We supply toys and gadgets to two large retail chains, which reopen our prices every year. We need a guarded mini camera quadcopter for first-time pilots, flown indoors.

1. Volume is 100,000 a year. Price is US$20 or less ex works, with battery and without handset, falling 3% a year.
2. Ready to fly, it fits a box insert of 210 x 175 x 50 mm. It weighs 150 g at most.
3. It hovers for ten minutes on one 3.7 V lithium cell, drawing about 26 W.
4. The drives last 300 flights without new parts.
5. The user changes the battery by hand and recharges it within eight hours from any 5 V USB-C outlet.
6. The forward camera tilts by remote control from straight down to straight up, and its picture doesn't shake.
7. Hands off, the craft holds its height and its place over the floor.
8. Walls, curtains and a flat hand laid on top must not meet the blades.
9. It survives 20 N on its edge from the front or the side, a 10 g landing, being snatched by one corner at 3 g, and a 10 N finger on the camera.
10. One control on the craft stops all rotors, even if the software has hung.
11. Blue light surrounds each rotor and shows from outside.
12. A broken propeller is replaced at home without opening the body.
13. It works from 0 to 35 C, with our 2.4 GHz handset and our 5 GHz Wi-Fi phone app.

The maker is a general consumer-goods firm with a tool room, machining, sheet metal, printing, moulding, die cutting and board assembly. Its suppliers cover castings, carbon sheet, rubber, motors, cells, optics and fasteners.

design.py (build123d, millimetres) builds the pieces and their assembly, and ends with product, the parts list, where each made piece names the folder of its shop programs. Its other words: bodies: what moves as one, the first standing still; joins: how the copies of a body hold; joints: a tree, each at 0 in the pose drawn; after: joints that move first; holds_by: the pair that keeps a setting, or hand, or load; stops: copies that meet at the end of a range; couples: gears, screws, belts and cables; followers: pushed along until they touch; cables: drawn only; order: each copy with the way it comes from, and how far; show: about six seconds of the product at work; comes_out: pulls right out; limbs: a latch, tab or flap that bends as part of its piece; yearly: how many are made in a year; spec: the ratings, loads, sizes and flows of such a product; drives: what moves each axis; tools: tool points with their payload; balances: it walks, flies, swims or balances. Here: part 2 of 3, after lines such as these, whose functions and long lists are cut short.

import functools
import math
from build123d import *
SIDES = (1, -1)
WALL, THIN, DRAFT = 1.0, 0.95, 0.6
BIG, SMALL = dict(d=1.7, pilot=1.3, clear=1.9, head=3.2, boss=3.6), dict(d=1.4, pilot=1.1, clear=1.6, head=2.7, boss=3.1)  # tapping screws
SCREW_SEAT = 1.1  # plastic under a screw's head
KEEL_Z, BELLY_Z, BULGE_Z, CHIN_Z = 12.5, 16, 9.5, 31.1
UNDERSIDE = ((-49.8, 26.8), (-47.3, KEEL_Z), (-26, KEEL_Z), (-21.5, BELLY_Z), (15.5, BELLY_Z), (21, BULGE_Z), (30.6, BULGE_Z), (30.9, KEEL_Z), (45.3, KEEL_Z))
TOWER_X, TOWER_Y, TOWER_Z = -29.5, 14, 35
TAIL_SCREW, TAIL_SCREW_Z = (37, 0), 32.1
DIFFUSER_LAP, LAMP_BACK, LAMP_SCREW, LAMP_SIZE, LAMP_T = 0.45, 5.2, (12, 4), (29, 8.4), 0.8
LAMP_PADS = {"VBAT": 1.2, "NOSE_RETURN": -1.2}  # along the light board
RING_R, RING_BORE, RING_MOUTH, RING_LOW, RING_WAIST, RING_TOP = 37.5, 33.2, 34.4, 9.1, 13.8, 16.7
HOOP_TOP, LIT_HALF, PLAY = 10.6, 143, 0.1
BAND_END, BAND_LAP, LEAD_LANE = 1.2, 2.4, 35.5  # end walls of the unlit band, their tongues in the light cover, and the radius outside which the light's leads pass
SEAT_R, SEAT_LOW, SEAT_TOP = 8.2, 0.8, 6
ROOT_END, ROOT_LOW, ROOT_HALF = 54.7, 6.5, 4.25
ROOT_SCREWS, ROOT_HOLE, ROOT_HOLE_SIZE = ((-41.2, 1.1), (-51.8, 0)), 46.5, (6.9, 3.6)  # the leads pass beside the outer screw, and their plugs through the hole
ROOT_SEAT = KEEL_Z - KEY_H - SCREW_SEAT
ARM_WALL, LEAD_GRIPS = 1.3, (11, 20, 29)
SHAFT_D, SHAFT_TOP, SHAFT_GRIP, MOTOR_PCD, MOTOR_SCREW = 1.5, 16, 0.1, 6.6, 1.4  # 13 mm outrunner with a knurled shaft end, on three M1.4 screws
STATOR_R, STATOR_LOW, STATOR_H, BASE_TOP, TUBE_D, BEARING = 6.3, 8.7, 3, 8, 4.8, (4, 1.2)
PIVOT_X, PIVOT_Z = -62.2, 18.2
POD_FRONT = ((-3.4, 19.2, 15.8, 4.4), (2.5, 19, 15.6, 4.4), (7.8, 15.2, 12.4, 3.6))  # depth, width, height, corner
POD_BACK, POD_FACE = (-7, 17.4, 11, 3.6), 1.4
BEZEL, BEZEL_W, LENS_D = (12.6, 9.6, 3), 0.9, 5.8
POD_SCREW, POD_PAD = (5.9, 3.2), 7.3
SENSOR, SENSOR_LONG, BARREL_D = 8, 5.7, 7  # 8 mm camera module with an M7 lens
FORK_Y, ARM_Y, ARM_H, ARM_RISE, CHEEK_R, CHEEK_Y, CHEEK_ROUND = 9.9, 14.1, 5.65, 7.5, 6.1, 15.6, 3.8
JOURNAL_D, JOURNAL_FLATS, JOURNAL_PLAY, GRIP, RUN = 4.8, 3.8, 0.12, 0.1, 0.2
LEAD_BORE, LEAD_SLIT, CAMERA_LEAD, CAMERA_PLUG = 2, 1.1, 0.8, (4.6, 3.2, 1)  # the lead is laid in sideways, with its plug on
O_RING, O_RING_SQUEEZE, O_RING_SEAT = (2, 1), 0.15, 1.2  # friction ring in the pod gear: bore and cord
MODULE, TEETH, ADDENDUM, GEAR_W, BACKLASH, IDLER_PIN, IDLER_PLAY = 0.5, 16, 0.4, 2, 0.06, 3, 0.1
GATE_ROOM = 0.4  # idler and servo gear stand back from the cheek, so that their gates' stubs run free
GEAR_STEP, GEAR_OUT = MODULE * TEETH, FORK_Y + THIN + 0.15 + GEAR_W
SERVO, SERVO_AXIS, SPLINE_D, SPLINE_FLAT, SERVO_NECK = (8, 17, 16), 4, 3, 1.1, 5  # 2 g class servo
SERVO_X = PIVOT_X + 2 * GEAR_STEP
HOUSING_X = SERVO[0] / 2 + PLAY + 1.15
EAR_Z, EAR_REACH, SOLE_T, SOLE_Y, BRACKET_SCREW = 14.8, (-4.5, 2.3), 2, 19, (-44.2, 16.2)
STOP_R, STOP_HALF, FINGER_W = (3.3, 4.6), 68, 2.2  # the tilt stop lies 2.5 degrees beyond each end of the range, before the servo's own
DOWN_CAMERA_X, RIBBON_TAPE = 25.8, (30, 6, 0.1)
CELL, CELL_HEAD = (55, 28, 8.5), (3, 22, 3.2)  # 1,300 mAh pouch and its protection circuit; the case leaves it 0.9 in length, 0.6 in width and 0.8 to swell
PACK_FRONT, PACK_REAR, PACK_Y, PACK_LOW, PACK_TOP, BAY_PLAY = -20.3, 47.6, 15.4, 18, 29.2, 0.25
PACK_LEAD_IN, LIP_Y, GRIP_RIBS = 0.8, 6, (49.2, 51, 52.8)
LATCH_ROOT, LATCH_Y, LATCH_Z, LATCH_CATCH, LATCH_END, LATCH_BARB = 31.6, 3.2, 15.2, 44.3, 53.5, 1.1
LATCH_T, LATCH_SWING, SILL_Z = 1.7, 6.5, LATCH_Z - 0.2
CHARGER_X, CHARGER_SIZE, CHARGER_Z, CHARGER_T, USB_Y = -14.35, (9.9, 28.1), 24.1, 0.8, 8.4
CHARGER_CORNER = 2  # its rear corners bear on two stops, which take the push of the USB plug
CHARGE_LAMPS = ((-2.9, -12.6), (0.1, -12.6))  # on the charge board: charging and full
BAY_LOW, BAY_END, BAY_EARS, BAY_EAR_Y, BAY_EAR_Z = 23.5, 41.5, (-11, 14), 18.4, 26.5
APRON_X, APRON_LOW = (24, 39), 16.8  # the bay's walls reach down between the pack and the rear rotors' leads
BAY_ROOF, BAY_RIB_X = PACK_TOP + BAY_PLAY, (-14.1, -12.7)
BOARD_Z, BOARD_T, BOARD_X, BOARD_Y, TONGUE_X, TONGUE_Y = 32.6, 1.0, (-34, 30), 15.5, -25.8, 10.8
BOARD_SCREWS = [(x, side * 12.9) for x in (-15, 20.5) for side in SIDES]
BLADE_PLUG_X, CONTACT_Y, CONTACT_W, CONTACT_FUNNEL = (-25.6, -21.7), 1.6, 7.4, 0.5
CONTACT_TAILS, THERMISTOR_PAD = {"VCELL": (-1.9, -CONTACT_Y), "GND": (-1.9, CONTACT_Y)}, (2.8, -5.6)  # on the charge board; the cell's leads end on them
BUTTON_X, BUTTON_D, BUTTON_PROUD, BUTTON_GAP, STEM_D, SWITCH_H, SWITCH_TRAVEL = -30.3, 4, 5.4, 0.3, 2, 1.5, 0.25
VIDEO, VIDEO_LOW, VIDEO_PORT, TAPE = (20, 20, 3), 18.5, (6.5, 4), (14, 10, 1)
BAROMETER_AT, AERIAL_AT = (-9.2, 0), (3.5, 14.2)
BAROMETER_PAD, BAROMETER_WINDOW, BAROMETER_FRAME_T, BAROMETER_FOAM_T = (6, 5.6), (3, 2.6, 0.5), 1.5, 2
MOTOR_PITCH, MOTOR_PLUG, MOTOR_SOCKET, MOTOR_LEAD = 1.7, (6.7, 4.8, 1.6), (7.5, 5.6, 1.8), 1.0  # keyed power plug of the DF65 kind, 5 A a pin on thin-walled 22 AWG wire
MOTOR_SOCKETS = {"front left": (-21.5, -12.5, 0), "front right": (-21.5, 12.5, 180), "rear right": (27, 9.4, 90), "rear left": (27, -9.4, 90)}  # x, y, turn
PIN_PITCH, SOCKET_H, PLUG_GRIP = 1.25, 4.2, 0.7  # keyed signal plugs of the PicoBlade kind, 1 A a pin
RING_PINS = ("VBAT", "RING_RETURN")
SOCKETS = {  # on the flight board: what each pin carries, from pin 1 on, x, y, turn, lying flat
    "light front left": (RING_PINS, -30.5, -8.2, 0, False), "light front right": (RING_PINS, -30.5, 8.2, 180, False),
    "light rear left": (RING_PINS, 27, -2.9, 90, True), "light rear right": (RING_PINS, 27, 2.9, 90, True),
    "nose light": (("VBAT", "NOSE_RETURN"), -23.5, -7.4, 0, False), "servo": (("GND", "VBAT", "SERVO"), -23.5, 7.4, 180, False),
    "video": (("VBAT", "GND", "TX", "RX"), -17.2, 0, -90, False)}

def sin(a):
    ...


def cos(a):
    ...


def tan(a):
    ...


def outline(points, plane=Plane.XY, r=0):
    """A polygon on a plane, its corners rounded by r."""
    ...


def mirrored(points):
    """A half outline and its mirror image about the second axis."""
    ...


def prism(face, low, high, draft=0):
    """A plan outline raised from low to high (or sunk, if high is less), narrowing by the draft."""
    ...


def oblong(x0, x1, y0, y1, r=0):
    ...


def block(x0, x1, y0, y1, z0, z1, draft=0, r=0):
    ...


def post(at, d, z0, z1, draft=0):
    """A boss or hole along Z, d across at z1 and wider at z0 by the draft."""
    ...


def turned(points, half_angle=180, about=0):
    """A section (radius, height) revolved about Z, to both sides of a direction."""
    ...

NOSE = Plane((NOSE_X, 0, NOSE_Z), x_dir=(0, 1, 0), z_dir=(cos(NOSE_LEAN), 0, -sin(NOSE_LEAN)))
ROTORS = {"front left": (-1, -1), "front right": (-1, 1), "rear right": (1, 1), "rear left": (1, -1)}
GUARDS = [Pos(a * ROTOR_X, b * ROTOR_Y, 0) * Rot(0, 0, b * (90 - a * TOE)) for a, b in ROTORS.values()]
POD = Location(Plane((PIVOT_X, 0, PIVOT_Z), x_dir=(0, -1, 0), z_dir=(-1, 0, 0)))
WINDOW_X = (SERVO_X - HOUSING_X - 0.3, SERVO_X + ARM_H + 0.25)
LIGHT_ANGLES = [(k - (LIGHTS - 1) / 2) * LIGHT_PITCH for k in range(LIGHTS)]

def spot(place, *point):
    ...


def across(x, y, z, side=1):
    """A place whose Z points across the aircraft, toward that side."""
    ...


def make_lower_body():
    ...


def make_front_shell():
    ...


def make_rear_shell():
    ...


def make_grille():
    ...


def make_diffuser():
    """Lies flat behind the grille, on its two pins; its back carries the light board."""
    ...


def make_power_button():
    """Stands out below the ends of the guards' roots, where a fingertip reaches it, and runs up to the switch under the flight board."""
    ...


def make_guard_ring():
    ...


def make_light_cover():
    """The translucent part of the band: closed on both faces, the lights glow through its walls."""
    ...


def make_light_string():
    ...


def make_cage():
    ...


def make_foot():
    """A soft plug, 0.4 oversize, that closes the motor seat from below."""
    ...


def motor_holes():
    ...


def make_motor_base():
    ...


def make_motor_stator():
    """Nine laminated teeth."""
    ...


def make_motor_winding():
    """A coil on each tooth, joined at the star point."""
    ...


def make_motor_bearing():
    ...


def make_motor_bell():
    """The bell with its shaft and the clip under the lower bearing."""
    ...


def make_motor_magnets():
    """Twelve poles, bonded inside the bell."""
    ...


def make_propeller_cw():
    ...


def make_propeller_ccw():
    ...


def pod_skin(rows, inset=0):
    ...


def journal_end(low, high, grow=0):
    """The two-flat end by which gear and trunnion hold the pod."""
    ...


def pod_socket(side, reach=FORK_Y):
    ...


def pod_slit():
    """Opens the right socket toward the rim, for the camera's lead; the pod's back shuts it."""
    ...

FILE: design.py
def bezel_ring(low, high, grow=0):
    wide, tall, r = BEZEL
    with BuildPart() as ring:
        with BuildSketch(Plane.XY.offset(low)):
            RectangleRounded(wide + 2 * grow, tall + 2 * grow, r + grow)
            RectangleRounded(wide - 2 * (BEZEL_W + grow), tall - 2 * (BEZEL_W + grow), r - BEZEL_W - grow, mode=Mode.SUBTRACT)
        extrude(amount=high - low)
    return ring.part


def make_pod_front():
    rim, face = POD_FRONT[0][0], POD_FRONT[-1][0]
    with BuildPart() as pod:
        add(pod_skin(POD_FRONT))
        fillet(pod.faces().sort_by(Axis.Z)[-1].edges(), 0.6)
        add(pod_skin(POD_FRONT, WALL).split(Plane.XY.offset(face - POD_FACE), Keep.BOTTOM), mode=Mode.SUBTRACT)
        with BuildPart(mode=Mode.PRIVATE) as fittings:
            for side in SIDES:
                add(block(side * (POD_PAD - 0.1), side * FORK_Y, -3.2, 3.2, face - 1, rim, DRAFT))
                add(post((side * POD_SCREW[0], side * POD_SCREW[1]), SMALL["boss"], face - 1, rim, DRAFT))
                add(block(-0.55, 0.55, side * (SENSOR / 2 + 0.05), side * FORK_Y, face - 1, 1, DRAFT))
            add(pod_skin(POD_FRONT, WALL / 2), mode=Mode.INTERSECT)
        add(fittings.part)
        for side in SIDES:
            add([pod_socket(side), post((side * POD_SCREW[0], side * POD_SCREW[1]), SMALL["pilot"], rim, rim + 5)], mode=Mode.SUBTRACT)
        add([pod_slit(), post((0, 0), LENS_D, 0, face), bezel_ring(face - 0.5, face, PLAY / 2)], mode=Mode.SUBTRACT)
    return pod.part


def make_pod_back():
    rows, rim, back = (POD_BACK, POD_FRONT[0]), POD_FRONT[0][0], POD_BACK[0]
    with BuildPart() as cap:
        add(pod_skin(rows))
        fillet(cap.faces().sort_by(Axis.Z)[0].edges(), 1.2)
        add(pod_skin(rows, WALL + 0.1).split(Plane.XY.offset(back + WALL), Keep.TOP), mode=Mode.SUBTRACT)
        with BuildPart(mode=Mode.PRIVATE) as wells:
            for side in SIDES:
                add(post((side * POD_SCREW[0], side * POD_SCREW[1]), SMALL["head"] + 0.2 + 2 * THIN, back + WALL / 2, rim))
            add(pod_skin(rows, WALL / 2), mode=Mode.INTERSECT)
        add(wells.part)
        for side in SIDES:
            at = (side * POD_SCREW[0], side * POD_SCREW[1])
            add([post(at, SMALL["head"] + 0.2, back, rim - SCREW_SEAT), post(at, SMALL["clear"], back, rim)], mode=Mode.SUBTRACT)
    return cap.part


def make_lens_bezel():
    with BuildPart() as bezel:
        add(bezel_ring(0, BEZEL_W))
    return bezel.part


def make_camera():
    """Sensor board, lens holder and lens; the origin is the barrel's shoulder."""
    nose = LENS_D / 2 - PLAY
    with BuildPart() as camera:
        add(block(-SENSOR / 2, SENSOR / 2, -SENSOR / 2, SENSOR / 2, -SENSOR_LONG, -2.6))
        add(turned([(0, -2.6), (BARREL_D / 2, -2.6), (BARREL_D / 2, 0), (nose, 0), (nose, WALL), (nose - 0.4, WALL), (nose - 1.3, 0.5), (0, 0.5)]))
        with Locations((0, 0, -1.1)):
            Sphere(2.1)
    return camera.part


def arm_outline(inset=0):
    """Profile of a cheek's arm about the pivot, X toward the tail and Y up."""
    end = 2 * GEAR_STEP + ARM_H
    face = outline([(-1, -ARM_H), (end, -ARM_H), (end, ARM_RISE), (GEAR_STEP + 3.5, ARM_RISE), (GEAR_STEP - 3, ARM_H), (-1, ARM_H)])
    face = face.fillet_2d(2, [v for v in face.vertices() if v.X > 0])
    return Face(face.outer_wire().offset_2d(-inset, Kind.INTERSECTION)) if inset else face


def cheek_skin(inset=0):
    with BuildPart() as dome:
        add(post((0, 0), 2 * (CHEEK_R - inset), FORK_Y, CHEEK_Y - inset))
        fillet(dome.edges().sort_by(Axis.Z)[-1], CHEEK_ROUND - inset)
    with BuildPart() as skin:
        add(prism(arm_outline(inset), FORK_Y, ARM_Y - inset))
        fillet(skin.faces().sort_by(Axis.Z)[-1].edges(), 1.5 - inset * 1.25)
        split(bisect_by=Plane.YZ.offset(1.5), keep=Keep.TOP)
        add(dome.part)
    return skin.part


def lead_notch():
    """In the top rear corner, so that the leads rise through the keel's window ahead of the unit."""
    return block(2 * GEAR_STEP + EAR_REACH[1], 2 * GEAR_STEP + ARM_H + 1, ARM_RISE - 2.4, ARM_RISE + 1, FORK_Y, FORK_Y + 2.6)


def cheek(geared):
    """Drawn for the left side, with +Z pointing outboard."""
    with BuildPart() as cover:
        add(cheek_skin())
        add(block(*(2 * GEAR_STEP + x for x in EAR_REACH), ARM_RISE - 0.5, EAR_Z + 2, FORK_Y, FORK_Y + THIN, r=0.4))  # ear
        add([cheek_skin(THIN), post((2 * GEAR_STEP, EAR_Z), SMALL["clear"], FORK_Y, ARM_Y)], mode=Mode.SUBTRACT)
        if geared:  # the pin that the friction ring grips; it keeps ring and pod gear home
            r, shoulder, tip = O_RING[0] / 2, GEAR_OUT + PLAY, GEAR_OUT - O_RING_SEAT + PLAY
            add(turned([(0, tip), (r - 0.3, tip), (r, tip + 0.3), (r, shoulder), (r + 0.6, shoulder), (r + 0.6, CHEEK_Y - THIN / 2), (0, CHEEK_Y - THIN / 2)]))
        else:  # keeps the servo and the trunnion home and lets the leads out
            for side in SIDES:
                add(block(-1.2, 0.2, side * 1.5, side * 2.5, CHEEK_Y - THIN / 2, GEAR_OUT - 1 + 0.15, DRAFT))
            add(post((2 * GEAR_STEP, -2), 2, ARM_Y - THIN / 2, SERVO[1] - FORK_Y + THIN, DRAFT))
            add(lead_notch(), mode=Mode.SUBTRACT)
            mirror(about=Plane.XZ, mode=Mode.REPLACE)
    return cover.part


def make_cheek_left():
    return cheek(True)


def make_cheek_right():
    return cheek(False)


def servo_pocket(reach=ARM_Y):
    """Open toward the right cheek."""
    long, high = (SERVO[0] + PLAY) / 2, (SERVO[2] + PLAY) / 2
    mouth = (reach + FORK_Y - THIN) * tan(DRAFT - 0.05)
    middle = PIVOT_Z - SERVO_AXIS + SERVO[2] / 2
    return across(SERVO_X, 0, middle) * block(-long - mouth, long + mouth, -high - mouth, high + mouth, reach, THIN - FORK_Y, DRAFT - 0.05)


def make_camera_bracket():
    """The fork under the nose: servo housing, two side plates and the sole that screws to the keel."""
    low, top = KEEL_Z - SOLE_T, PIVOT_Z - SERVO_AXIS + SERVO[2] + PLAY + 1.1
    front, rear, flare = SERVO_X - HOUSING_X - 0.25, SERVO_X + HOUSING_X + 0.25, (top - low) * tan(DRAFT)
    with BuildPart() as plate:
        add(prism(arm_outline(THIN + 0.05), FORK_Y - 0.15, FORK_Y + THIN))
        split(bisect_by=Plane.YZ.offset(1.5), keep=Keep.TOP)
        add(post((0, 0), 2 * (CHEEK_R - THIN - 0.05), FORK_Y - 0.15, FORK_Y + THIN))
        split(bisect_by=Plane((0, 0, FORK_Y - 0.08), z_dir=(0, -tan(DRAFT), 1)), keep=Keep.TOP)
        add(post((0, 0), JOURNAL_D + GRIP + JOURNAL_PLAY, 0, ARM_Y), mode=Mode.SUBTRACT)
    left = across(PIVOT_X, 0, PIVOT_Z, -1)
    with BuildPart() as bracket:
        add(left * plate.part)
        mirror(about=Plane.XZ)
        add(block(front + THIN, rear + 1, 0, ARM_Y, low, top), mode=Mode.SUBTRACT)
        add(across(PIVOT_X, 0, PIVOT_Z) * block(-CHEEK_R, 0, -LEAD_SLIT / 2, LEAD_SLIT / 2, 0, ARM_Y), mode=Mode.SUBTRACT)  # lets the camera's lead into the right bearing
        extrude(outline([(front, low), (rear, low), (rear - flare / 2 - 0.1, top), (front + flare / 2 + 0.1, top)], Plane.XZ), FORK_Y, both=True)
        extrude(outline(mirrored([(1.7, top - 0.5), (1.6, PIVOT_Z + EAR_Z + 1), (0.8, PIVOT_Z + EAR_Z + 1.7)]), Plane.XZ.shift_origin((SERVO_X, 0, 0))), FORK_Y, both=True)  # for the cheeks' screws
        add(block(UNDERSIDE[1][0], rear - 0.4, -SOLE_Y, SOLE_Y, low, KEEL_Z, r=1))
        r, tip = IDLER_PIN / 2, ARM_Y - THIN - PLAY
        add(left * Pos(GEAR_STEP, 0, 0) * turned([(0, FORK_Y), (r, FORK_Y), (r, tip - 0.3), (r - 0.3, tip), (0, tip)]))
        add(across(PIVOT_X, 0, PIVOT_Z) * turned(oblong(*STOP_R, FORK_Y + 0.3, GEAR_OUT - 1), STOP_HALF))  # tilt stop
        for side in SIDES:
            at = (BRACKET_SCREW[0], side * BRACKET_SCREW[1])
            add([post(at, BIG["clear"], low, KEEL_Z), post(at, BIG["head"] + 0.3, low, KEEL_Z - SCREW_SEAT),
                 across(SERVO_X, 0, PIVOT_Z + EAR_Z, side) * post((0, 0), SMALL["pilot"], FORK_Y - 4.8, FORK_Y)], mode=Mode.SUBTRACT)
        add([servo_pocket(), left * post((2 * GEAR_STEP, 0), SERVO_NECK + JOURNAL_PLAY, 0, ARM_Y), block(front + 1.1, rear - 1.1, THIN - FORK_Y, FORK_Y - THIN, low, KEEL_Z + 0.4, r=0.5)], mode=Mode.SUBTRACT)
    return bracket.part


def gear_outline():
    """Involute stub teeth, 20 degrees, with one on +X; their tips clear the cheek by 0.25."""
    pitch = MODULE * TEETH / 2
    base, tip, root = pitch * cos(20), pitch + ADDENDUM, pitch - 1.25 * MODULE
    involute = lambda r: math.degrees(math.sqrt((r / base) ** 2 - 1) - math.acos(base / r))
    half = lambda r: 90 / TEETH - math.degrees(BACKLASH / 4 / pitch) + involute(pitch) - involute(max(r, base))
    at = lambda r, a: Vector(r * cos(a), r * sin(a))
    radii, edges = [base + (tip - base) * k / 4 for k in range(5)], []
    for k in range(TEETH):
        a, step = k * 360 / TEETH, 360 / TEETH
        for way in SIDES:
            edges += [Edge.make_line(at(root, a + way * half(base)), at(base, a + way * half(base))), Edge.make_spline([at(r, a + way * half(r)) for r in radii])]
        edges += [Edge.make_three_point_arc(at(tip, a - half(tip)), at(tip, a), at(tip, a + half(tip))),
                  Edge.make_three_point_arc(at(root, a + half(base)), at(root, a + step / 2), at(root, a + step - half(base)))]
    return Face(Wire(edges))


def journal(low):
    """From a gear's or flange's face through the side plate into the pod."""
    shoulder, end = GEAR_OUT - POD_FRONT[0][1] / 2, GEAR_OUT - POD_PAD - 0.2
    with BuildPart() as shaft:
        add(journal_end(shoulder, end, GRIP))
        chamfer(shaft.faces().sort_by(Axis.Z)[-1].edges(), 0.3)
        add(post((0, 0), JOURNAL_D + GRIP, low, shoulder))
    return shaft.part


def make_pod_gear():
    with BuildPart() as gear:
        add([prism(gear_outline(), 0, GEAR_W), journal(GEAR_W)])
        add([friction_seat(), post((0, 0), LEAD_BORE, O_RING_SEAT + WALL, FORK_Y)], mode=Mode.SUBTRACT)
    return gear.part


def friction_seat():
    return post((0, 0), O_RING[0] + 2 * O_RING[1] * (1 - O_RING_SQUEEZE), 0, O_RING_SEAT)


def make_friction_ring():
    """Squeezed between the pod gear and the left cheek's pin, it holds the pod still with about 2.5 mN m, a quarter of what the servo gives."""
    with BuildPart() as ring:
        Torus(sum(O_RING) / 2, O_RING[1] / 2)
    return ring.part


def make_idler_gear():
    with BuildPart() as gear:
        add(prism(gear_outline(), GATE_ROOM, GEAR_W))
        add(post((0, 0), IDLER_PIN + IDLER_PLAY, 0, GEAR_W), mode=Mode.SUBTRACT)
    return gear.part


def spline(low, high, grow=0):
    with BuildPart() as shaft:
        add(post((0, 0), SPLINE_D + grow, low, high))
        split(bisect_by=Plane.YZ.offset(SPLINE_FLAT + grow / 2), keep=Keep.BOTTOM)
    return shaft.part


def make_servo_gear():
    with BuildPart() as gear:
        add(prism(gear_outline(), GATE_ROOM, GEAR_W))
        add(spline(0, GEAR_W, -PLAY), mode=Mode.SUBTRACT)
    return gear.part


def make_trunnion():
    """The hollow pivot, slit along its length so that it slips over the camera's lead; its finger meets the tilt stop."""
    with BuildPart() as pivot:
        with BuildSketch(Plane.XY.offset(GEAR_W - 1)):
            Circle(STOP_R[0] - RUN)
            with Locations((-STOP_R[1] / 2, 0)):
                RectangleRounded(STOP_R[1] - RUN, FINGER_W, 0.4)
        extrude(amount=1)
        add(journal(GEAR_W))
        add([post((0, 0), LEAD_BORE, 0, FORK_Y), block(0, JOURNAL_D, -LEAD_SLIT / 2, LEAD_SLIT / 2, 0, FORK_Y)], mode=Mode.SUBTRACT)
    return pivot.part


def make_servo_case():
    """Coreless motor, four spur stages and a potentiometer; the origin is on the output axis."""
    face = GEAR_OUT - FORK_Y + THIN
    with BuildPart() as case:
        add(block(-SERVO[0] / 2, SERVO[0] / 2, SERVO_AXIS - SERVO[2], SERVO_AXIS, face, face + SERVO[1], r=0.8))
        add(post((0, 0), SERVO_NECK, GEAR_W + 0.3, face))
        add(post((0, 0), SPLINE_D + 0.05, 0, face + 2), mode=Mode.SUBTRACT)
    return case.part


def make_servo_output():
    with BuildPart() as shaft:
        add([spline(0.1, GEAR_W), post((0, 0), SPLINE_D, GEAR_W, GEAR_OUT - FORK_Y + THIN + 1.95)])
    return shaft.part


# ---- Battery

def pack_port():
    """The notch in the pack's front wall for the contact socket and the USB socket."""
    return block(PACK_FRONT - 1, PACK_FRONT + 1.2, -CONTACT_W / 2 - PLAY, USB_Y + 4.5 + PLAY, CHARGER_Z + CHARGER_T - PLAY, PACK_TOP)


def latch_window():
    return block(LATCH_ROOT + 1, PACK_REAR, -LATCH_Y - 0.5, LATCH_Y + 0.5, PACK_LOW - 1, PACK_LOW + THIN + 0.1)


def grip_ribs(half, z, way):
    """Ridges across the latch's tab and the lid's lip, between which finger and thumb draw the pack."""
    return [Solid.extrude(outline([(x - 0.7, z), (x - 0.3, z + way * 0.6), (x + 0.3, z + way * 0.6), (x + 0.7, z)], Plane.XZ.offset(half)), (0, 2 * half, 0)) for x in GRIP_RIBS]


def make_battery_tray():
    top, end, floor = PACK_TOP - THIN, PACK_REAR - THIN, PACK_LOW + THIN
    wall, nose = CHARGER_X + CHARGER_SIZE[0] / 2, Plane((PACK_FRONT + PACK_LEAD_IN, 0, PACK_LOW), z_dir=(1, 0, 1))
    with BuildPart() as tray:
        add(block(PACK_FRONT, PACK_REAR + 3, -PACK_Y, PACK_Y, top, PACK_LOW, DRAFT, 1.5))
        split(bisect_by=nose, keep=Keep.TOP)
        add(block(PACK_FRONT + THIN, PACK_REAR + 2, WALL - PACK_Y, PACK_Y - WALL, top, floor, DRAFT, 0.6).split(nose.offset(WALL + PLAY), Keep.TOP), mode=Mode.SUBTRACT)
        split(bisect_by=Plane.YZ.offset(end), keep=Keep.BOTTOM)
        for side in SIDES:
            add(block(wall - 1.1, wall + 0.1, side * (CELL_HEAD[1] / 2 + 0.5), side * (PACK_Y - 0.5), floor - 0.2, CHARGER_Z, DRAFT))  # stop of the cell, beside its protection circuit
            add(block(CHARGER_X - 2.6, CHARGER_X - 1.4, side * (PACK_Y - 2.1), side * (PACK_Y - 0.5), floor - 0.2, CHARGER_Z, DRAFT))
            corner, reach = CHARGER_SIZE[1] / 2 - CHARGER_CORNER, PACK_Y - 0.5
            add(prism(outline([(wall + 0.05 - WALL, side * (corner + WALL)), (wall + 0.05, side * (corner + WALL)), (wall + 0.05, side * reach), (wall + 0.05 + corner - reach, side * reach)]), floor - 0.2, CHARGER_Z + CHARGER_T + 1, DRAFT))  # stop of the charge board
        add([pack_port(), latch_window()], mode=Mode.SUBTRACT)
        barb = SILL_Z - LATCH_BARB  # about 5 N on the tab lift it over the sill
        extrude(outline([(LATCH_ROOT - 7, PACK_LOW), (LATCH_ROOT - 1.6, PACK_LOW - 1.3), (LATCH_ROOT - 0.2, LATCH_Z), (LATCH_CATCH - 3.6, LATCH_Z), (LATCH_CATCH - 0.5, barb), (LATCH_CATCH, barb), (LATCH_CATCH, LATCH_Z),
                         (LATCH_END, LATCH_Z), (LATCH_END, LATCH_Z + LATCH_T), (LATCH_ROOT + 1.5, LATCH_Z + LATCH_T), (LATCH_ROOT + 1, LATCH_Z + LATCH_T + 0.5), (LATCH_ROOT + 1, PACK_LOW)], Plane.XZ), LATCH_Y, both=True)
        add(grip_ribs(LATCH_Y, LATCH_Z, -1))
    return tray.part


def make_battery_lid():
    under, end = PACK_TOP - THIN, PACK_REAR - THIN
    with BuildPart() as lid:
        add(block(PACK_FRONT, PACK_REAR + 3, -PACK_Y, PACK_Y, under, PACK_TOP, r=1.5))
        split(bisect_by=Plane.YZ.offset(PACK_REAR), keep=Keep.BOTTOM)
        split(bisect_by=Plane((PACK_FRONT, 0, PACK_TOP - 0.3), z_dir=(-1, 0, 1)), keep=Keep.BOTTOM)
        add([block(end, LATCH_END + 0.5, -LIP_Y, LIP_Y, under, PACK_TOP, r=0.5), *grip_ribs(LIP_Y - 0.5, PACK_TOP, 1)])
        (red, y), (green, _) = CHARGE_LAMPS
        add(block(CHARGER_X + red - 0.8, CHARGER_X + green + 0.6, y - 0.7, y + 0.7, under, PACK_TOP, r=0.6), mode=Mode.SUBTRACT)  # window over the charge lamps
        add(block(end, PACK_REAR + 0.2, -PACK_Y, PACK_Y, under + 0.1, PACK_LOW, DRAFT))
        add(block(end - 1, PACK_REAR + 1, -LATCH_Y - 0.3, LATCH_Y + 0.3, PACK_LOW, PACK_LOW + THIN), mode=Mode.SUBTRACT)
        for side in SIDES:  # pins that locate the lid and hold the charge board down
            add(post((CHARGER_X + 2.1, side * (PACK_Y - WALL - 0.95)), 1.6, under, CHARGER_Z + CHARGER_T, DRAFT))
    return lid.part


def make_cell():
    with BuildPart() as cell:
        Box(*CELL)
        fillet(cell.edges().filter_by(Axis.X), 1.5)
        with Locations((-CELL[0] / 2, 0, -CELL[2] / 2)):
            Box(*CELL_HEAD, align=(Align.MAX, Align.CENTER, Align.MIN))
    return cell.part


def bay_hollows():
    y, roof = PACK_Y + BAY_PLAY, BAY_ROOF
    wide = y + (roof - APRON_LOW + 0.5) * tan(DRAFT)
    lead_in = Solid.extrude(outline([(BAY_END - 1.5, roof), (BAY_END + 0.5, roof + 0.5), (BAY_END + 0.5, roof - 1)], Plane.XZ.offset(y)), (0, 2 * y, 0))
    return [block(PACK_FRONT - 0.17, BAY_END + 2, -wide, wide, APRON_LOW - 0.5, roof, DRAFT), lead_in, post(TAIL_SCREW, BIG["head"] + 0.4, roof - 1, TAIL_SCREW_Z - SCREW_SEAT)]


def apron(near, far):
    """Side view of the bay's apron, from near to far across the aircraft."""
    (front, rear), lean = APRON_X, 1
    return Solid.extrude(outline([(front, BAY_LOW), (front + lean, APRON_LOW), (rear - lean, APRON_LOW), (rear, BAY_LOW)], Plane.XZ.offset(-near)), (0, far - near, 0))

def make_battery_bay():
    """The roof and walls that guide the pack; it carries the flight board and guides the button."""
    y, top, front = PACK_Y + BAY_PLAY + WALL + 0.12, BAY_ROOF + THIN, PACK_FRONT - THIN - 0.1
    with BuildPart() as bay:
        spread = (BAY_LOW - APRON_LOW) * tan(DRAFT)
        add(block(front - spread, BAY_END + spread, -y - spread, y + spread, APRON_LOW, top, DRAFT, 0.5))
        add(block(front - 1, BAY_END + 1, -y - 1, y + 1, APRON_LOW, BAY_LOW) - apron(-y - 1, y + 1), mode=Mode.SUBTRACT)
        add(block(BUTTON_X - 2.8, front + 1, -6.5, 6.5, BAY_ROOF, top, r=2))
        add(block(BAY_END - 2, BAY_END - 0.08, 0.6 - y, y - 0.6, BAY_ROOF, top + 0.45))  # over the mouth's lead-in
        add(post(TAIL_SCREW, BIG["head"] + 0.4 + 2 * THIN, BAY_ROOF, TAIL_SCREW_Z, DRAFT))
        add([post(at, SMALL["boss"], BAY_ROOF, BOARD_Z, DRAFT) for at in BOARD_SCREWS])
        add(block(*BAY_RIB_X, 0.6 - y, y - 0.6, BAY_ROOF, top + 1, DRAFT))  # ties the front posts, which take the push on the button
        ears = [(x, side * BAY_EAR_Y) for x in BAY_EARS for side in SIDES]
        add([block(x - 1.8, x + 1.8, v * (y - 0.6) / BAY_EAR_Y, v * (1 + 1.6 / BAY_EAR_Y), BAY_EAR_Z, BAY_EAR_Z + WALL, r=0.4) for x, v in ears])
        add(bay_hollows(), mode=Mode.SUBTRACT)
        holes = [post(TAIL_SCREW, BIG["clear"], BAY_ROOF, BOARD_Z), post((BUTTON_X, 0), STEM_D + 0.3, BAY_LOW, BOARD_Z),
                 block(BLADE_PLUG_X[0] - 0.3, PACK_FRONT + 6, -CONTACT_W / 2 - 0.3, CONTACT_W / 2 + 0.3, BAY_LOW - 1, BOARD_Z, r=0.5)]
        holes += [block(x, x + 11, -9.5, 9.5, BAY_LOW, BOARD_Z, r=2) for x in (-8, 6, 20)]
        holes += [post(at, SMALL["pilot"], BAY_ROOF - 1, BOARD_Z) for at in BOARD_SCREWS] + [post(at, SMALL["clear"], BAY_EAR_Z, BAY_EAR_Z + WALL) for at in ears]
        add(holes, mode=Mode.SUBTRACT)
    return bay.part


# ---- Boards and what is plugged into them

def flight_board_plan():
    return [(x, y) for y, x in mirrored([(TONGUE_Y, BOARD_X[0]), (TONGUE_Y, TONGUE_X), (BOARD_Y, TONGUE_X), (BOARD_Y, BOARD_X[1] - 6), (BOARD_Y - 2, BOARD_X[1])])]


def bare_board(face, thick, holes=()):
    with BuildPart() as board:
        add(prism(face, 0, thick))
        if holes:
            add([post(at, SMALL["clear"], 0, thick) for at in holes], mode=Mode.SUBTRACT)
    return board.part


def make_flight_board():
    return bare_board(outline(flight_board_plan(), r=1), BOARD_T, BOARD_SCREWS)


def make_light_board():
    long, high = LAMP_SIZE
    return bare_board(oblong(-long / 2, long / 2, -high / 2, high / 2, 1), LAMP_T, [(side * LAMP_SCREW[0], 0) for side in SIDES])


def make_charge_board():
    x, y = (v / 2 for v in CHARGER_SIZE)
    plan = [(u, v) for v, u in mirrored([(y, -x), (y, x - CHARGER_CORNER), (y - CHARGER_CORNER, x)])]
    return bare_board(outline(plan, r=1), CHARGER_T)


def make_contact_plug():
    """Two blades on a body that hangs under the flight board."""
    low = CHARGER_Z + CHARGER_T
    with BuildPart() as plug:
        add(block(*BLADE_PLUG_X, -CONTACT_W / 2, CONTACT_W / 2, low, BOARD_Z))
        add([block(BLADE_PLUG_X[1], PACK_FRONT + 5, side * CONTACT_Y - 0.25, side * CONTACT_Y + 0.25, low + 0.7, low + 2.6) for side in SIDES])
        chamfer([edge for face in plug.faces().group_by(Axis.X)[-1] for edge in face.edges()], 0.2)
    return plug.part


def make_contact_socket():
    low = CHARGER_Z + CHARGER_T
    with BuildPart() as socket:
        add(block(PACK_FRONT + 0.1, PACK_FRONT + 6.5, -CONTACT_W / 2, CONTACT_W / 2, low, low + 3.3))
        add([block(PACK_FRONT, PACK_FRONT + 5.7, side * CONTACT_Y - 0.3, side * CONTACT_Y + 0.3, low + 0.3, low + 3) for side in SIDES], mode=Mode.SUBTRACT)
        mouths = socket.faces().sort_by(Axis.X)[0].inner_wires()
        chamfer(mouths.edges().filter_by(Axis.Z), CONTACT_FUNNEL)  # leads the blades in
    return socket.part


def make_usb_socket():
    with BuildPart() as socket:  # USB Type-C receptacle, 8.34 x 2.56 inside
        with BuildSketch(Plane.YZ):
            SlotOverall(8.94, 3.16)
        extrude(amount=6.8)
        with BuildSketch(Plane.YZ):
            SlotOverall(8.34, 2.56)
        extrude(amount=6.2, mode=Mode.SUBTRACT)
        add(block(1.7, 6.4, -3.35, 3.35, -0.35, 0.35))
    return socket.part


def plug_body(ways, low, high, grow=0):
    half = (ways - 1) * PIN_PITCH / 2 + 0.95 + grow
    with BuildPart() as body:
        add([block(-half, half, -1 - grow, 1 + grow, low, high), block(-0.4 - grow, 0.4 + grow, 0, 1.3 + grow, low, high)])
    return body.part


def socket(ways):
    half = (ways - 1) * PIN_PITCH / 2 + 1.5
    with BuildPart() as header:
        add(block(-half, half, -1.6, 1.6, 0, SOCKET_H))
        add(plug_body(ways, 1, SOCKET_H, -0.015), mode=Mode.SUBTRACT)
    return header.part


def make_socket_2():
    return socket(2)


def make_socket_3():
    return socket(3)


def make_socket_4():
    return socket(4)


def plug(ways):
    half = (ways - 1) * PIN_PITCH / 2 + 1.5
    with BuildPart() as housing:
        add([plug_body(ways, 1, SOCKET_H), block(-half, half, -1.6, 1.6, SOCKET_H, SOCKET_H + PLUG_GRIP)])
    return housing.part


def make_plug_2():
    return plug(2)


def make_plug_3():
    return plug(3)


def make_plug_4():
    return plug(4)


def socket_place(name):
    _, x, y, turn, flat = SOCKETS[name]
    return Pos(x, y, BOARD_Z + BOARD_T) * Rot(0, 0, turn) * (Pos(0, 1.2, 1.6) * Rot(90, 0, 0) if flat else Pos())


def motor_plug(grow=0):
    """It goes in from above, its leads leave toward -Y, and its narrow nose keys it."""
    wide, long, high = MOTOR_PLUG
    x, y, top = wide / 2 + grow, long / 2 + grow, MOTOR_SOCKET[2]
    with BuildPart() as housing:
        add(prism(outline(mirrored([(x, -y), (x, y - 1.2), (x - 0.8, y - 1.2), (x - 0.8, y)])), top - high, top))
    return housing.part


def make_motor_plug():
    return motor_plug()


def make_motor_socket():
    wide, long, high = MOTOR_SOCKET
    with BuildPart() as header:
        add(block(-wide / 2, wide / 2, -long / 2, long / 2, 0, high))
        add([motor_plug(-0.015), block(-MOTOR_PITCH - 0.6, MOTOR_PITCH + 0.6, -long, 0, high - MOTOR_LEAD - 0.2, high)], mode=Mode.SUBTRACT)
    return header.part


def motor_socket_place(name):
    x, y, turn = MOTOR_SOCKETS[name]
    return Pos(x, y, BOARD_Z + BOARD_T) * Rot(0, 0, turn)


def camera_plug_tongue(grow=0):
    return block(-1.9 - grow, 1.9 + grow, -1.1 - grow, 1.1 + grow, -0.7, 0)


def make_camera_plug():
    """Comes on the camera's lead, which leaves it sideways."""
    wide, long, high = CAMERA_PLUG
    with BuildPart() as housing:
        add([camera_plug_tongue(), block(-wide / 2, wide / 2, -long / 2, long / 2, 0, high, r=0.4)])
    return housing.part


def make_switch_body():
    with BuildPart() as switch:
        add(block(-2, 2, -1.5, 1.5, 0.4, SWITCH_H))
        add(post((0, 0), 1.6, 0, 0.6 + SWITCH_TRAVEL), mode=Mode.SUBTRACT)
    return switch.part


def make_switch_plunger():
    with BuildPart() as plunger:
        add(post((0, 0), 1.5, 0, 0.6))
    return plunger.part


def make_barometer():
    with BuildPart() as chip:
        add(block(-1.25, 1.25, -1, 1, 0, 0.95))
    return chip.part


def make_barometer_frame():
    """Self-adhesive on both faces; the chip stands free in its window."""
    with BuildPart() as frame:
        with BuildSketch():
            RectangleRounded(*BAROMETER_PAD, 1)
            RectangleRounded(*BAROMETER_WINDOW, mode=Mode.SUBTRACT)
        extrude(amount=BAROMETER_FRAME_T)
    return frame.part


def make_barometer_foam():
    """Open cells without adhesive: it lies on the frame, 0.5 above the chip's air hole."""
    with BuildPart() as foam:
        with BuildSketch():
            RectangleRounded(*BAROMETER_PAD, 1)
        extrude(amount=BAROMETER_FOAM_T)
    return foam.part


def make_ribbon_tape():
    long, wide, thick = RIBBON_TAPE
    with BuildPart() as tape:  # sticks the downward camera's ribbon to the floor between the rails
        add(block(-long / 2, long / 2, -wide / 2, wide / 2, 0, thick))
    return tape.part


def make_foam_tape():
    with BuildPart() as tape:
        add(block(-TAPE[0] / 2, TAPE[0] / 2, -TAPE[1] / 2, TAPE[1] / 2, 0, TAPE[2], r=1))
    return tape.part


def make_video_module():
    """Wi-Fi camera board: a screening can and three sockets."""
    wide, high, thick = VIDEO
    with BuildPart() as module:
        add(block(-wide / 2, wide / 2, 0, high, 0, 0.8, r=1))
        add(block(-7, 7, 7, high - 5, 0.8, thick - 0.6))
        add([block(x - 2.5, x + 2.5, y - 2, y + 2, 0.8, thick) for x, y in ((-VIDEO_PORT[0], VIDEO_PORT[1]), VIDEO_PORT, (0, high - 2))])
        add([Pos(side * VIDEO_PORT[0], VIDEO_PORT[1], thick) * camera_plug_tongue(-0.015) for side in SIDES], mode=Mode.SUBTRACT)
    return module.part


# ---- Screws; the origin is under the head, and the shank points to -Z

def pan_head(d, long, head, high, point):
    with BuildPart() as screw:
        add(turned([(0, -long), (d / 2 - point * 0.51, -long), (d / 2, point - long), (d / 2, 0), (head / 2, 0), (head / 2, 0.55 * high), (0.35 * head, high), (0, high)]))
        with BuildSketch(Plane.XY.offset(high / 2)):
            Rectangle(0.55 * head, 0.13 * head)
            Rectangle(0.13 * head, 0.55 * head)
        extrude(amount=high, mode=Mode.SUBTRACT)
    return screw.part


def make_body_screw():
    return pan_head(BIG["d"], 6, BIG["head"], 1.41, 1.36)


def make_pod_screw():
    return pan_head(SMALL["d"], 5, SMALL["head"], 1.16, 1.12)


def make_board_screw():
    return pan_head(SMALL["d"], 4, SMALL["head"], 1.16, 1.12)


def make_motor_screw():
    return pan_head(MOTOR_SCREW, 3, 2.5, 0.8, 0.2)


# ---- Assembly

FLIP = Rot(180, 0, 0)
GEARS = [across(PIVOT_X + k * GEAR_STEP, -GEAR_OUT, PIVOT_Z) for k in range(3)]
LAMP = Location(NOSE) * Pos(0, LAMP_SCREW[1], LAMP_BACK + LAMP_T) * FLIP
BULKHEAD = Location(Plane((WINDOW_X[1] + 1.35, 0, KEEL_Z + WALL / 2), x_dir=(0, 1, 0), z_dir=(cos(DRAFT), 0, sin(DRAFT))))
VIDEO_AT = BULKHEAD * Pos(0, VIDEO_LOW - KEEL_Z - WALL / 2, TAPE[2])
CAMERA_PORTS = [VIDEO_AT * Pos(side * VIDEO_PORT[0], VIDEO_PORT[1], VIDEO[2]) for side in SIDES]  # front camera, downward camera
PLUGS = {ways: [name for name, row in SOCKETS.items() if len(row[0]) == ways] for ways in (2, 3, 4)}
CELL_X = PACK_REAR - THIN - 0.45 - CELL[0] / 2

if __name__ == "__main__":
    guard, cover, string, cage, foot = make_guard_ring(), make_light_cover(), make_light_string(), make_cage(), make_foot()
    base, stator, winding, bearing, bell, magnets = make_motor_base(), make_motor_stator(), make_motor_winding(), make_motor_bearing(), make_motor_bell(), make_motor_magnets()
    clockwise, anticlockwise, camera = make_propeller_cw(), make_propeller_ccw(), make_camera()
    body_screw, pod_screw, board_screw, motor_screw = make_body_screw(), make_pod_screw(), make_board_screw(), make_motor_screw()
    socket_2, socket_3, socket_4, plug_2, plug_3, plug_4 = make_socket_2(), make_socket_3(), make_socket_4(), make_plug_2(), make_plug_3(), make_plug_4()
    power_socket, power_plug, camera_plug = make_motor_socket(), make_motor_plug(), make_camera_plug()
    assembly = Compound(children=[
        make_lower_body(),  # Lower body-1
        make_front_shell(),  # Front shell-1
        make_rear_shell(),  # Rear shell-1
        Location(NOSE) * make_grille(),  # Grille-1
        Location(NOSE) * make_diffuser(),  # Diffuser-1
        LAMP * make_light_board(),  # Light board-1
        *[place * guard for place in GUARDS],  # Guard ring
        *[place * cover for place in GUARDS],  # Light cover
        *[place * string for place in GUARDS],  # Light string
        *[place * cage for place in GUARDS],  # Cage
        *[place * foot for place in GUARDS],  # Foot
        *[place * base for place in GUARDS],  # Motor base
        *[place * stator for place in GUARDS],  # Motor stator
        *[place * winding for place in GUARDS],  # Motor winding
        *[place * Pos(0, 0, z) * bearing for place in GUARDS for z in (SEAT_TOP, STATOR_LOW + STATOR_H - BEARING[1])],  # Motor bearing
        *[place * bell for place in GUARDS],  # Motor bell
        *[place * magnets for place in GUARDS],  # Motor magnets
        *[place * clockwise for place in GUARDS[0::2]],  # Propeller CW
        *[place * anticlockwise for place in GUARDS[1::2]],  # Propeller CCW
        *[place * Pos(*at, SEAT_TOP - SCREW_SEAT) * FLIP * motor_screw for place in GUARDS for at in motor_holes()],  # Motor screw
        make_camera_bracket(),  # Camera bracket-1
        across(PIVOT_X, 0, PIVOT_Z, -1) * make_cheek_left(),  # Cheek left-1
        across(PIVOT_X, 0, PIVOT_Z) * make_cheek_right(),  # Cheek right-1
        POD * make_pod_front(),  # Pod front-1
        POD * make_pod_back(),  # Pod back-1
        POD * Pos(0, 0, POD_FRONT[-1][0] - 0.5) * make_lens_bezel(),  # Lens bezel-1
        POD * Pos(0, 0, POD_FRONT[-1][0] - POD_FACE) * camera,  # Camera-1
        Pos(DOWN_CAMERA_X, 0, BULGE_Z + WALL) * FLIP * camera,  # Camera-2
        GEARS[0] * make_pod_gear(),  # Pod gear-1
        GEARS[0] * Pos(0, 0, O_RING_SEAT - O_RING[1] / 2 - 0.15) * make_friction_ring(),  # Friction ring-1
        GEARS[1] * Rot(0, 0, 180 / TEETH) * make_idler_gear(),  # Idler gear-1
        GEARS[2] * make_servo_gear(),  # Servo gear-1
        GEARS[2] * make_servo_case(),  # Servo case-1
        GEARS[2] * make_servo_output(),  # Servo output-1
        across(PIVOT_X, GEAR_OUT, PIVOT_Z, -1) * make_trunnion(),  # Trunnion-1
        make_battery_bay(),  # Battery bay-1
        make_battery_tray(),  # Battery tray-1
        make_battery_lid(),  # Battery lid-1
        Pos(CELL_X, 0, PACK_LOW + THIN + CELL[2] / 2) * make_cell(),  # Cell-1
        Pos(CHARGER_X, 0, CHARGER_Z) * make_charge_board(),  # Charge board-1
        make_contact_socket(),  # Contact socket-1
        Pos(PACK_FRONT + 0.1, USB_Y, CHARGER_Z + CHARGER_T + 1.58) * make_usb_socket(),  # USB socket-1
        Pos(0, 0, BOARD_Z) * make_flight_board(),  # Flight board-1
        make_contact_plug(),  # Contact plug-1
        *[motor_socket_place(name) * power_socket for name in ROTORS],  # Motor socket
        *[motor_socket_place(name) * power_plug for name in ROTORS],  # Motor plug
        *[socket_place(name) * socket_2 for name in PLUGS[2]],  # Socket 2-way
        *[socket_place(name) * socket_3 for name in PLUGS[3]],  # Socket 3-way
        *[socket_place(name) * socket_4 for name in PLUGS[4]],  # Socket 4-way
        *[socket_place(name) * plug_2 for name in PLUGS[2]],  # Plug 2-way
        *[socket_place(name) * plug_3 for name in PLUGS[3]],  # Plug 3-way
        *[socket_place(name) * plug_4 for name in PLUGS[4]],  # Plug 4-way
        Pos(BUTTON_X, 0, BOARD_Z - SWITCH_H) * make_switch_body(),  # Switch body-1
        Pos(BUTTON_X, 0, BOARD_Z - SWITCH_H) * make_switch_plunger(),  # Switch plunger-1
        Pos(BUTTON_X, 0, 0) * make_power_button(),  # Power button-1
        Pos(*BAROMETER_AT, BOARD_Z + BOARD_T) * make_barometer(),  # Barometer-1
        Pos(*BAROMETER_AT, BOARD_Z + BOARD_T) * make_barometer_frame(),  # Barometer frame-1
        Pos(*BAROMETER_AT, BOARD_Z + BOARD_T + BAROMETER_FRAME_T) * make_barometer_foam(),  # Barometer foam-1
        VIDEO_AT * Pos(0, TAPE[1] / 2 + 3, -TAPE[2]) * make_foam_tape(),  # Foam tape-1
        VIDEO_AT * make_video_module(),  # Video module-1
        *[place * camera_plug for place in CAMERA_PORTS],  # Camera plug
        Pos(PACK_FRONT + 2 + RIBBON_TAPE[0] / 2, 0, BELLY_Z + WALL) * make_ribbon_tape(),  # Ribbon tape-1
        *[place * Pos(*at, ROOT_SEAT) * FLIP * body_screw for place in GUARDS for at in ROOT_SCREWS],  # Body screw
        *[Pos(BRACKET_SCREW[0], side * BRACKET_SCREW[1], KEEL_Z - SCREW_SEAT) * FLIP * body_screw for side in SIDES],  # Body screw
        *[Pos(TOWER_X, side * TOWER_Y, TOWER_Z - SCREW_SEAT) * FLIP * body_screw for side in SIDES],  # Body screw
        Pos(*TAIL_SCREW, TAIL_SCREW_Z - SCREW_SEAT) * FLIP * body_screw,  # Body screw
        *[POD * Pos(side * POD_SCREW[0], side * POD_SCREW[1], POD_FRONT[0][0] - SCREW_SEAT) * FLIP * pod_screw for side in SIDES],  # Pod screw
        *[across(SERVO_X, side * (FORK_Y + THIN), PIVOT_Z + EAR_Z, side) * pod_screw for side in SIDES],  # Pod screw
        *[Pos(x, side * BAY_EAR_Y, BAY_EAR_Z + WALL) * pod_screw for x in BAY_EARS for side in SIDES],  # Pod screw
        *[Pos(*at, BOARD_Z + BOARD_T) * board_screw for at in BOARD_SCREWS],  # Board screw
        *[LAMP * Pos(side * LAMP_SCREW[0], 0, 0) * FLIP * board_screw for side in SIDES],  # Board screw
    ])


# ---- Wiring

UP, DOWN, FORE, AFT, LEFT, RIGHT = (0, 0, 1), (0, 0, -1), (-1, 0, 0), (1, 0, 0), (0, -1, 0), (0, 1, 0)


def lead(d, colour, start, points, end, bodies=()):
    """A cable that leaves along start, passes the points and arrives along end; its first points may lie on other bodies."""
    points = [Vector(p) for p in points]
    ways = [Vector(start), *((b - a).normalized() + (c - b).normalized() for a, b, c in zip(points, points[1:], points[2:])), Vector(end)]
    on = [*bodies, *["frame"] * len(points)]
    return {"d": d, "finish": colour + " plastic", "through": [[body, [round(v, 2) for v in p], [round(v, 3) for v in way.normalized()]] for body, p, way in zip(on, points, ways)]}


def pin(name, net):
    """Where the lead that carries this net leaves its plug."""
    nets = SOCKETS[name][0]
    return spot(socket_place(name), (nets.index(net) - (len(nets) - 1) / 2) * PIN_PITCH, 0, SOCKET_H + PLUG_GRIP)


def motor_leads(name, place):
    """Under the inboard strut, past the outer screw, through the keel's key, and up outside the bay's wall."""
    (a, b), socket, cables = ROTORS[name], motor_socket_place(name), []
    for k, colour in zip((-1, 0, 1), ("black", "blue", "red")):
        t, lane = k * MOTOR_LEAD, ARM_WALL + 0.7 - ROOT_HALF
        way = [spot(place, -r, t, z) for r, z in ((4.3, STATOR_LOW - 0.5), (4.4, 6.5), (5.2, 4.6), (8, 3.9), (16, 4.1), (24, 6.6), (32, 9.5))]
        way += [spot(place, -r, u, z) for r, u, z in ((36.5, 0.8 * t - 0.1, 8.5 - 0.7 * t), (40.5, lane, 8.2 - 1.05 * t), (44.2 + t / 2, lane + 0.9, 8.4 - 0.9 * t), (ROOT_HOLE + 1.1 * t, -1, KEEL_Z))]
        (x, y, _), end = way[-1], spot(socket, k * MOTOR_PITCH, -MOTOR_PLUG[1] / 2, MOTOR_SOCKET[2] - MOTOR_LEAD / 2 - 0.15)
        if a < 0:
            way += [(x + 0.3, y + b * 1.6, 17.3), (-34.4, b * 15.8, 21.5 + 1.1 * t), (TOWER_X, b * 18.4, 24 + 1.1 * t), (end[0] - 1.2, b * 18.7, 28.5), (end[0], b * 18.3, 32.4), end]
        else:
            run = 29 - 1.3 * t
            way += [(x - 0.3, y, 15), (x - 2.2, y + b * 0.5, 15.8), (run + 1.2, b * (15.3 - 0.3 * t), 15.4), (run, b * 17.2, 16.2), (run, b * 17.7, 23), (run + 1.5, b * 17.3, 30),
                    (34.4 - 0.6 * t, b * (14.4 + 0.6 * t), 34.4), (33, end[1] + b * 0.8, 34.8), end]
        cables.append(lead(MOTOR_LEAD, colour, DOWN, way, (0, -b, 0) if a < 0 else FORE))
    return cables


def light_leads(name, place):
    """Past the tongue and through the end wall into the unlit part of the band, under the arm's wall into its channel, and on with the motor's leads; red is on pin 1 of every plug."""
    (a, b), middle, lane, cables = ROTORS[name], (RING_BORE + RING_R) / 2 + 0.05, (LEAD_LANE + RING_R - WALL) / 2, []
    for net, k, colour in zip(RING_PINS, (0.22, -0.22), ("red", "black")):
        bends = ((lane, LIGHT_ANGLES[-1] + 2.2, HOOP_TOP + 0.4), (lane, LIT_HALF + 2, HOOP_TOP + 0.4), (middle, 155, 11), (middle, 167, 10.6), (middle, 172.4, 8.4))
        way = [spot(place, (r + k) * cos(angle), (r + k) * sin(angle), z) for r, angle, z in bends]
        way += [spot(place, -r - k, t, z) for r, t, z in ((middle, 4.1, 6.6), (middle, 2.7, 6))]
        way += [spot(place, -r, t, z + k) for r, t, z in ((middle + 0.6, 1.1, 6.7), (38.2, -0.5, 7), (41.2, -1.1, 7.9))]
        way.append(spot(place, 1.6 - ROOT_HOLE + k, 0.6, KEEL_Z))
        (x, y, _), end = way[-1], pin("light " + name, net)
        if a < 0:
            way += [(x, y, 19), (-34.5 + k, b * 12.4, 28), (-34.5 + k, b * 12, 36), (end[0] - 2.2, b * 10, 40.3), end]
        else:
            run = 32 + k
            way += [(x - 1.6, y + b * 0.4, 15.4), (run + 0.4, b * 15.4, 15.4), (run, b * 17.2, 16.6), (run, b * 17.4, 24), (run + 1.4, b * 17, 30.5), (37 + k, b * 14, 34),
                    (37 + k, b * 9, 35.4), (end[0] + 3, end[1] + b * 1.2, 35.4), end]
        cables.append(lead(0.4, colour, Vector(way[1]) - Vector(way[0]), way, DOWN if a < 0 else FORE))
    return cables


def body_leads():
    back, notch = PIVOT_X - (POD_FRONT[-1][0] - POD_FACE - SENSOR_LONG), SERVO_X + EAR_REACH[1] + 1.2
    front_plug, down_plug = (spot(place, 0, side * CAMERA_PLUG[1] / 2, CAMERA_PLUG[2] / 2) for place, side in zip(CAMERA_PORTS, SIDES))
    ribbon = BELLY_Z + WALL + RIBBON_TAPE[2] + 0.15
    cables = [
        lead(CAMERA_LEAD, "black", AFT, [(back, -2, PIVOT_Z), (PIVOT_X + 2, 0.8, PIVOT_Z), (PIVOT_X + 0.3, 6, PIVOT_Z), (PIVOT_X - 0.2, 10.9, PIVOT_Z), (PIVOT_X + 2.3, 13.3, PIVOT_Z), (PIVOT_X + 5.2, 12.55, PIVOT_Z + 0.3),
                                         (PIVOT_X + 10, 12, PIVOT_Z + 1), (SERVO_X, 11.8, PIVOT_Z + 2), (notch, 11.7, PIVOT_Z + ARM_RISE - 1), (notch + 3.2, 11.7, 30), (front_plug[0] - 0.6, 10.4, 29.6),
                                         (front_plug[0], 7, 27), front_plug], DOWN, ["pod"] * 3),
        lead(0.3, "orange", FORE, [(DOWN_CAMERA_X - SENSOR / 2, 0, BULGE_Z + WALL + SENSOR_LONG - 0.3), (17, 0, ribbon), (11, 0, ribbon), (-12, 0, ribbon), (-19, 0, ribbon), (-25, -3, 17.6),
                                   (down_plug[0] + 2.2, down_plug[1], 18), down_plug], UP),
        lead(0.5, "white", UP, [(*AERIAL_AT, BOARD_Z + BOARD_T), (5.5, 15.8, 35.8), (12, 16.2, 36), (28, 15.2, 36.4)], AFT),  # 2.4 GHz aerial
        lead(0.5, "black", LEFT, [spot(VIDEO_AT, -VIDEO[0] / 2, VIDEO[1] - 3, 0.4), (-40, -13.5, 36.5), (-45, -16, 37.5), (-52, -16, 38)], FORE)]  # 5 GHz aerial
    for net, k, colour in zip(SOCKETS["servo"][0], (-0.55, 0, 0.55), ("brown", "red", "orange")):
        end, z = pin("servo", net), PIVOT_Z + 3 - k
        cables.append(lead(0.5, colour, RIGHT, [(SERVO_X + 1.2, SERVO[1] - FORK_Y + THIN, z), (SERVO_X + 2.2, 10.2, z + 0.6), (notch + k, 10.6, PIVOT_Z + ARM_RISE - 1), (notch + 0.8 + k, 10.7, 32),
                                                (-39.5 + k, 10.6, 38.6), (-34, 7.4 + k, 41.2), (end[0] - 2.2, 7.2 + k, 40.8), end], DOWN))
    for net, k, colour in zip(SOCKETS["video"][0], (1.5, 0.5, -0.5, -1.5), ("red", "black", "white", "yellow")):
        start, end = spot(VIDEO_AT, k, VIDEO[1], 1.9), pin("video", net)
        cables.append(lead(0.5, colour, UP, [start, (start[0] + 2.5, k, 41), (-27, k, 41), (end[0] - 2.5, end[1], 40.8), end], DOWN))
    for (net, pad), colour in zip(LAMP_PADS.items(), ("red", "black")):
        end, k = pin("nose light", net), pad / 3
        cables.append(lead(0.4, colour, AFT, [spot(LAMP, pad, 0, 0), (-46, -3 + k, 39.4), (-37, -5 + k, 40.6), (end[0] - 2.4, end[1] + 0.6 + k, 40.6), end], DOWN))
    head = CELL_X - CELL[0] / 2 - CELL_HEAD[0], PACK_LOW + THIN + CELL_HEAD[2]
    for (x, y), colour in zip(CONTACT_TAILS.values(), ("red", "black")):
        cables.append(lead(1.6, colour, FORE, [(head[0], y, head[1] - 1), (CHARGER_X + x, y, CHARGER_Z)], UP, ["battery"] * 2))
    x, y = THERMISTOR_PAD
    cables.append(lead(0.5, "white", UP, [(CHARGER_X + x, y, z) for z in (head[1], CHARGER_Z)], UP, ["battery"] * 2))
    return cables


def copies(name, first, last=None):
    return [f"{name}-{k}" for k in range(first, (last or first) + 1)]


def put(names, way=None, travel=25):
    return {"put": [names] if isinstance(names, str) else names, **({"from": list(way), "travel": travel} if way else {})}


INTO_NOSE, OUT_OF_NOSE, UP_THE_NOSE = tuple(NOSE.z_dir), tuple(-NOSE.z_dir), tuple(NOSE.y_dir)
PROPELLERS = ["Propeller CW-1", "Propeller CCW-1", "Propeller CW-2", "Propeller CCW-2"]
SOCKET_COPY = {name: f"{ways}-way-{k + 1}" for ways, names in PLUGS.items() for k, name in enumerate(names)}
MOTOR = "brushless outrunner motor 1303 10000 KV 3.7 V 15 W, 0.11 ohm between phases, two ball bearings, knurled shaft"
SERVO_UNIT = "micro servo 2 g 3.7 V 0.5 W, 300:1 gearbox, 190 degrees (200 between its own stops)"
SWITCH = "tactile push switch 4 x 3, 12 V 50 mA"
GREY, BLACK = "#b9babc plastic", "#1b1b1d plastic"


def made(folder, material, finish, **more):
    return {"folder": folder, "material": material, "finish": finish, **more}


def bought(name, finish, grams, **more):
    return {"bought": name, "finish": finish, "grams": grams, **more}


def motor_parts(k):
    return [f"Motor {part}-{k}" for part in ("base", "stator", "winding", "bell", "magnets")] + copies("Motor bearing", 2 * k - 1, 2 * k)


product = {
    "name": "Guarded mini camera quadcopter",
    "yearly": 100000,
    "balances": True,
    "pieces": {
        "Lower body": made("lower_body", "ABS", GREY),
        "Front shell": made("front_shell", "ABS", GREY),
        "Rear shell": made("rear_shell", "ABS", GREY),
        "Grille": made("grille", "HIPS", GREY),
        "Diffuser": made("diffuser", "PS", "#22e0ff translucent plastic"),
        "Guard ring": made("guard_ring", "ABS", "#92959c plastic"),
        "Light cover": made("light_cover", "ABS", "#4a7fd0 translucent plastic"),
        "Cage": made("cage", "PA6", BLACK),
        "Foot": made("foot", "TPE", "#85878c rubber"),
        "Propeller CW": made("propeller_cw", "PA6", "#3a3a3c plastic"),
        "Propeller CCW": made("propeller_ccw", "PA6", "#3a3a3c plastic"),
        "Camera bracket": made("camera_bracket", "ABS", BLACK),
        "Cheek left": made("cheek_left", "HIPS", BLACK),
        "Cheek right": made("cheek_right", "HIPS", BLACK),
        "Pod front": made("pod_front", "ABS", BLACK),
        "Pod back": made("pod_back", "ABS", BLACK),
        "Lens bezel": made("lens_bezel", "PS", "#eeeeee plastic"),
        "Pod gear": made("pod_gear", "acetal (POM)", "white plastic"),
        "Idler gear": made("idler_gear", "acetal (POM)", "white plastic"),
        "Servo gear": made("servo_gear", "acetal (POM)", "white plastic"),
        "Trunnion": made("trunnion", "acetal (POM)", "white plastic"),
        "Battery bay": made("battery_bay", "ABS", GREY),
        "Battery tray": made("battery_tray", "ABS", GREY),
        "Battery lid": made("battery_lid", "ABS", GREY),
        "Power button": made("power_button", "ABS", "#85878c plastic"),
        "Barometer frame": made("barometer_frame", "foam", "black foam"),
        "Barometer foam": made("barometer_foam", "foam", "black foam"),
        "Foam tape": made("foam_tape", "foam", "black foam"),
        "Flight board": made("flight_board", "FR4", "green"),
        "Light board": made("light_board", "FR4", "white"),
        "Charge board": made("charge_board", "FR4", "green"),
        "Motor base": bought(MOTOR, "#707176 paint", 0.7, threads=[{"male": False, "d": MOTOR_SCREW, "pitch": 0.3, "from": [*at, SEAT_TOP], "to": [*at, BASE_TOP]} for at in motor_holes()]),
        "Motor stator": bought(MOTOR, "blackened steel", 1.2),
        "Motor winding": bought(MOTOR, "copper", 0.7),
        "Motor bearing": bought(MOTOR, "steel", 0.08),
        "Motor bell": bought(MOTOR, "#707176 paint", 1.5),
        "Motor magnets": bought(MOTOR, "nickel", 0.8),
        "Light string": bought("LED string, 18 blue lights with resistor, 3.7 V 0.25 W", "#d8f4ff plastic", 0.5),
        "Camera": bought("camera module 8 x 8 with M7 lens, 2.8 V 0.2 W", "#1d3a36 plastic", 0.7),
        "Servo case": bought(SERVO_UNIT, "#2a3f8f plastic", 1.9),
        "Servo output": bought(SERVO_UNIT, "white plastic", 0.1),
        "Friction ring": {"bought": "ORING 2x1"},
        "Camera plug": bought("keyed 10-way micro-coaxial camera plug, 0.35 mm pitch", "steel", 0.03),
        "Ribbon tape": bought("double-sided adhesive tape 6 mm wide", "white plastic", 0.02),
        "Cell": bought("lithium polymer pouch cell 852855, 3.7 V 1300 mAh 15C, with protection circuit and 10 k thermistor, three leads", "aluminium", 26),

        "Video module": bought("5 GHz Wi-Fi video and optical flow module for two cameras, 3.7 V 1.2 W", "#1f6b3a plastic", 2.5),
        "Contact plug": bought("battery blade connector, 2-pole plug 20 A", "black plastic", 0.5),
        "Contact socket": bought("battery blade connector, 2-pole socket 20 A with funnelled slots", "black plastic", 0.4),
        "USB socket": bought("USB Type-C socket, 5 V 3 A", "steel", 0.4),
        "Motor socket": bought("keyed 3-way low-profile power socket, 1.7 mm pitch, 5 A", "black plastic", 0.09),
        "Motor plug": bought("keyed 3-way low-profile power plug, 1.7 mm pitch, 5 A on 22 AWG", "black plastic", 0.07),
        **{f"Socket {ways}-way": bought(f"keyed {ways}-way board socket, 1.25 mm pitch", "white plastic", 0.03 * ways) for ways in PLUGS},
        **{f"Plug {ways}-way": bought(f"keyed {ways}-way crimp plug, 1.25 mm pitch", "white plastic", 0.02 * ways) for ways in PLUGS},
        "Switch body": bought(SWITCH, "steel", 0.04),
        "Switch plunger": bought(SWITCH, "black plastic", 0.01),
        "Barometer": bought("BMP280 pressure sensor chip", "steel", 0.01),
        "Body screw": {"bought": "TAPPING 1.7x6"},
        "Pod screw": {"bought": "TAPPING 1.4x5"},
        "Board screw": {"bought": "TAPPING 1.4x4"},
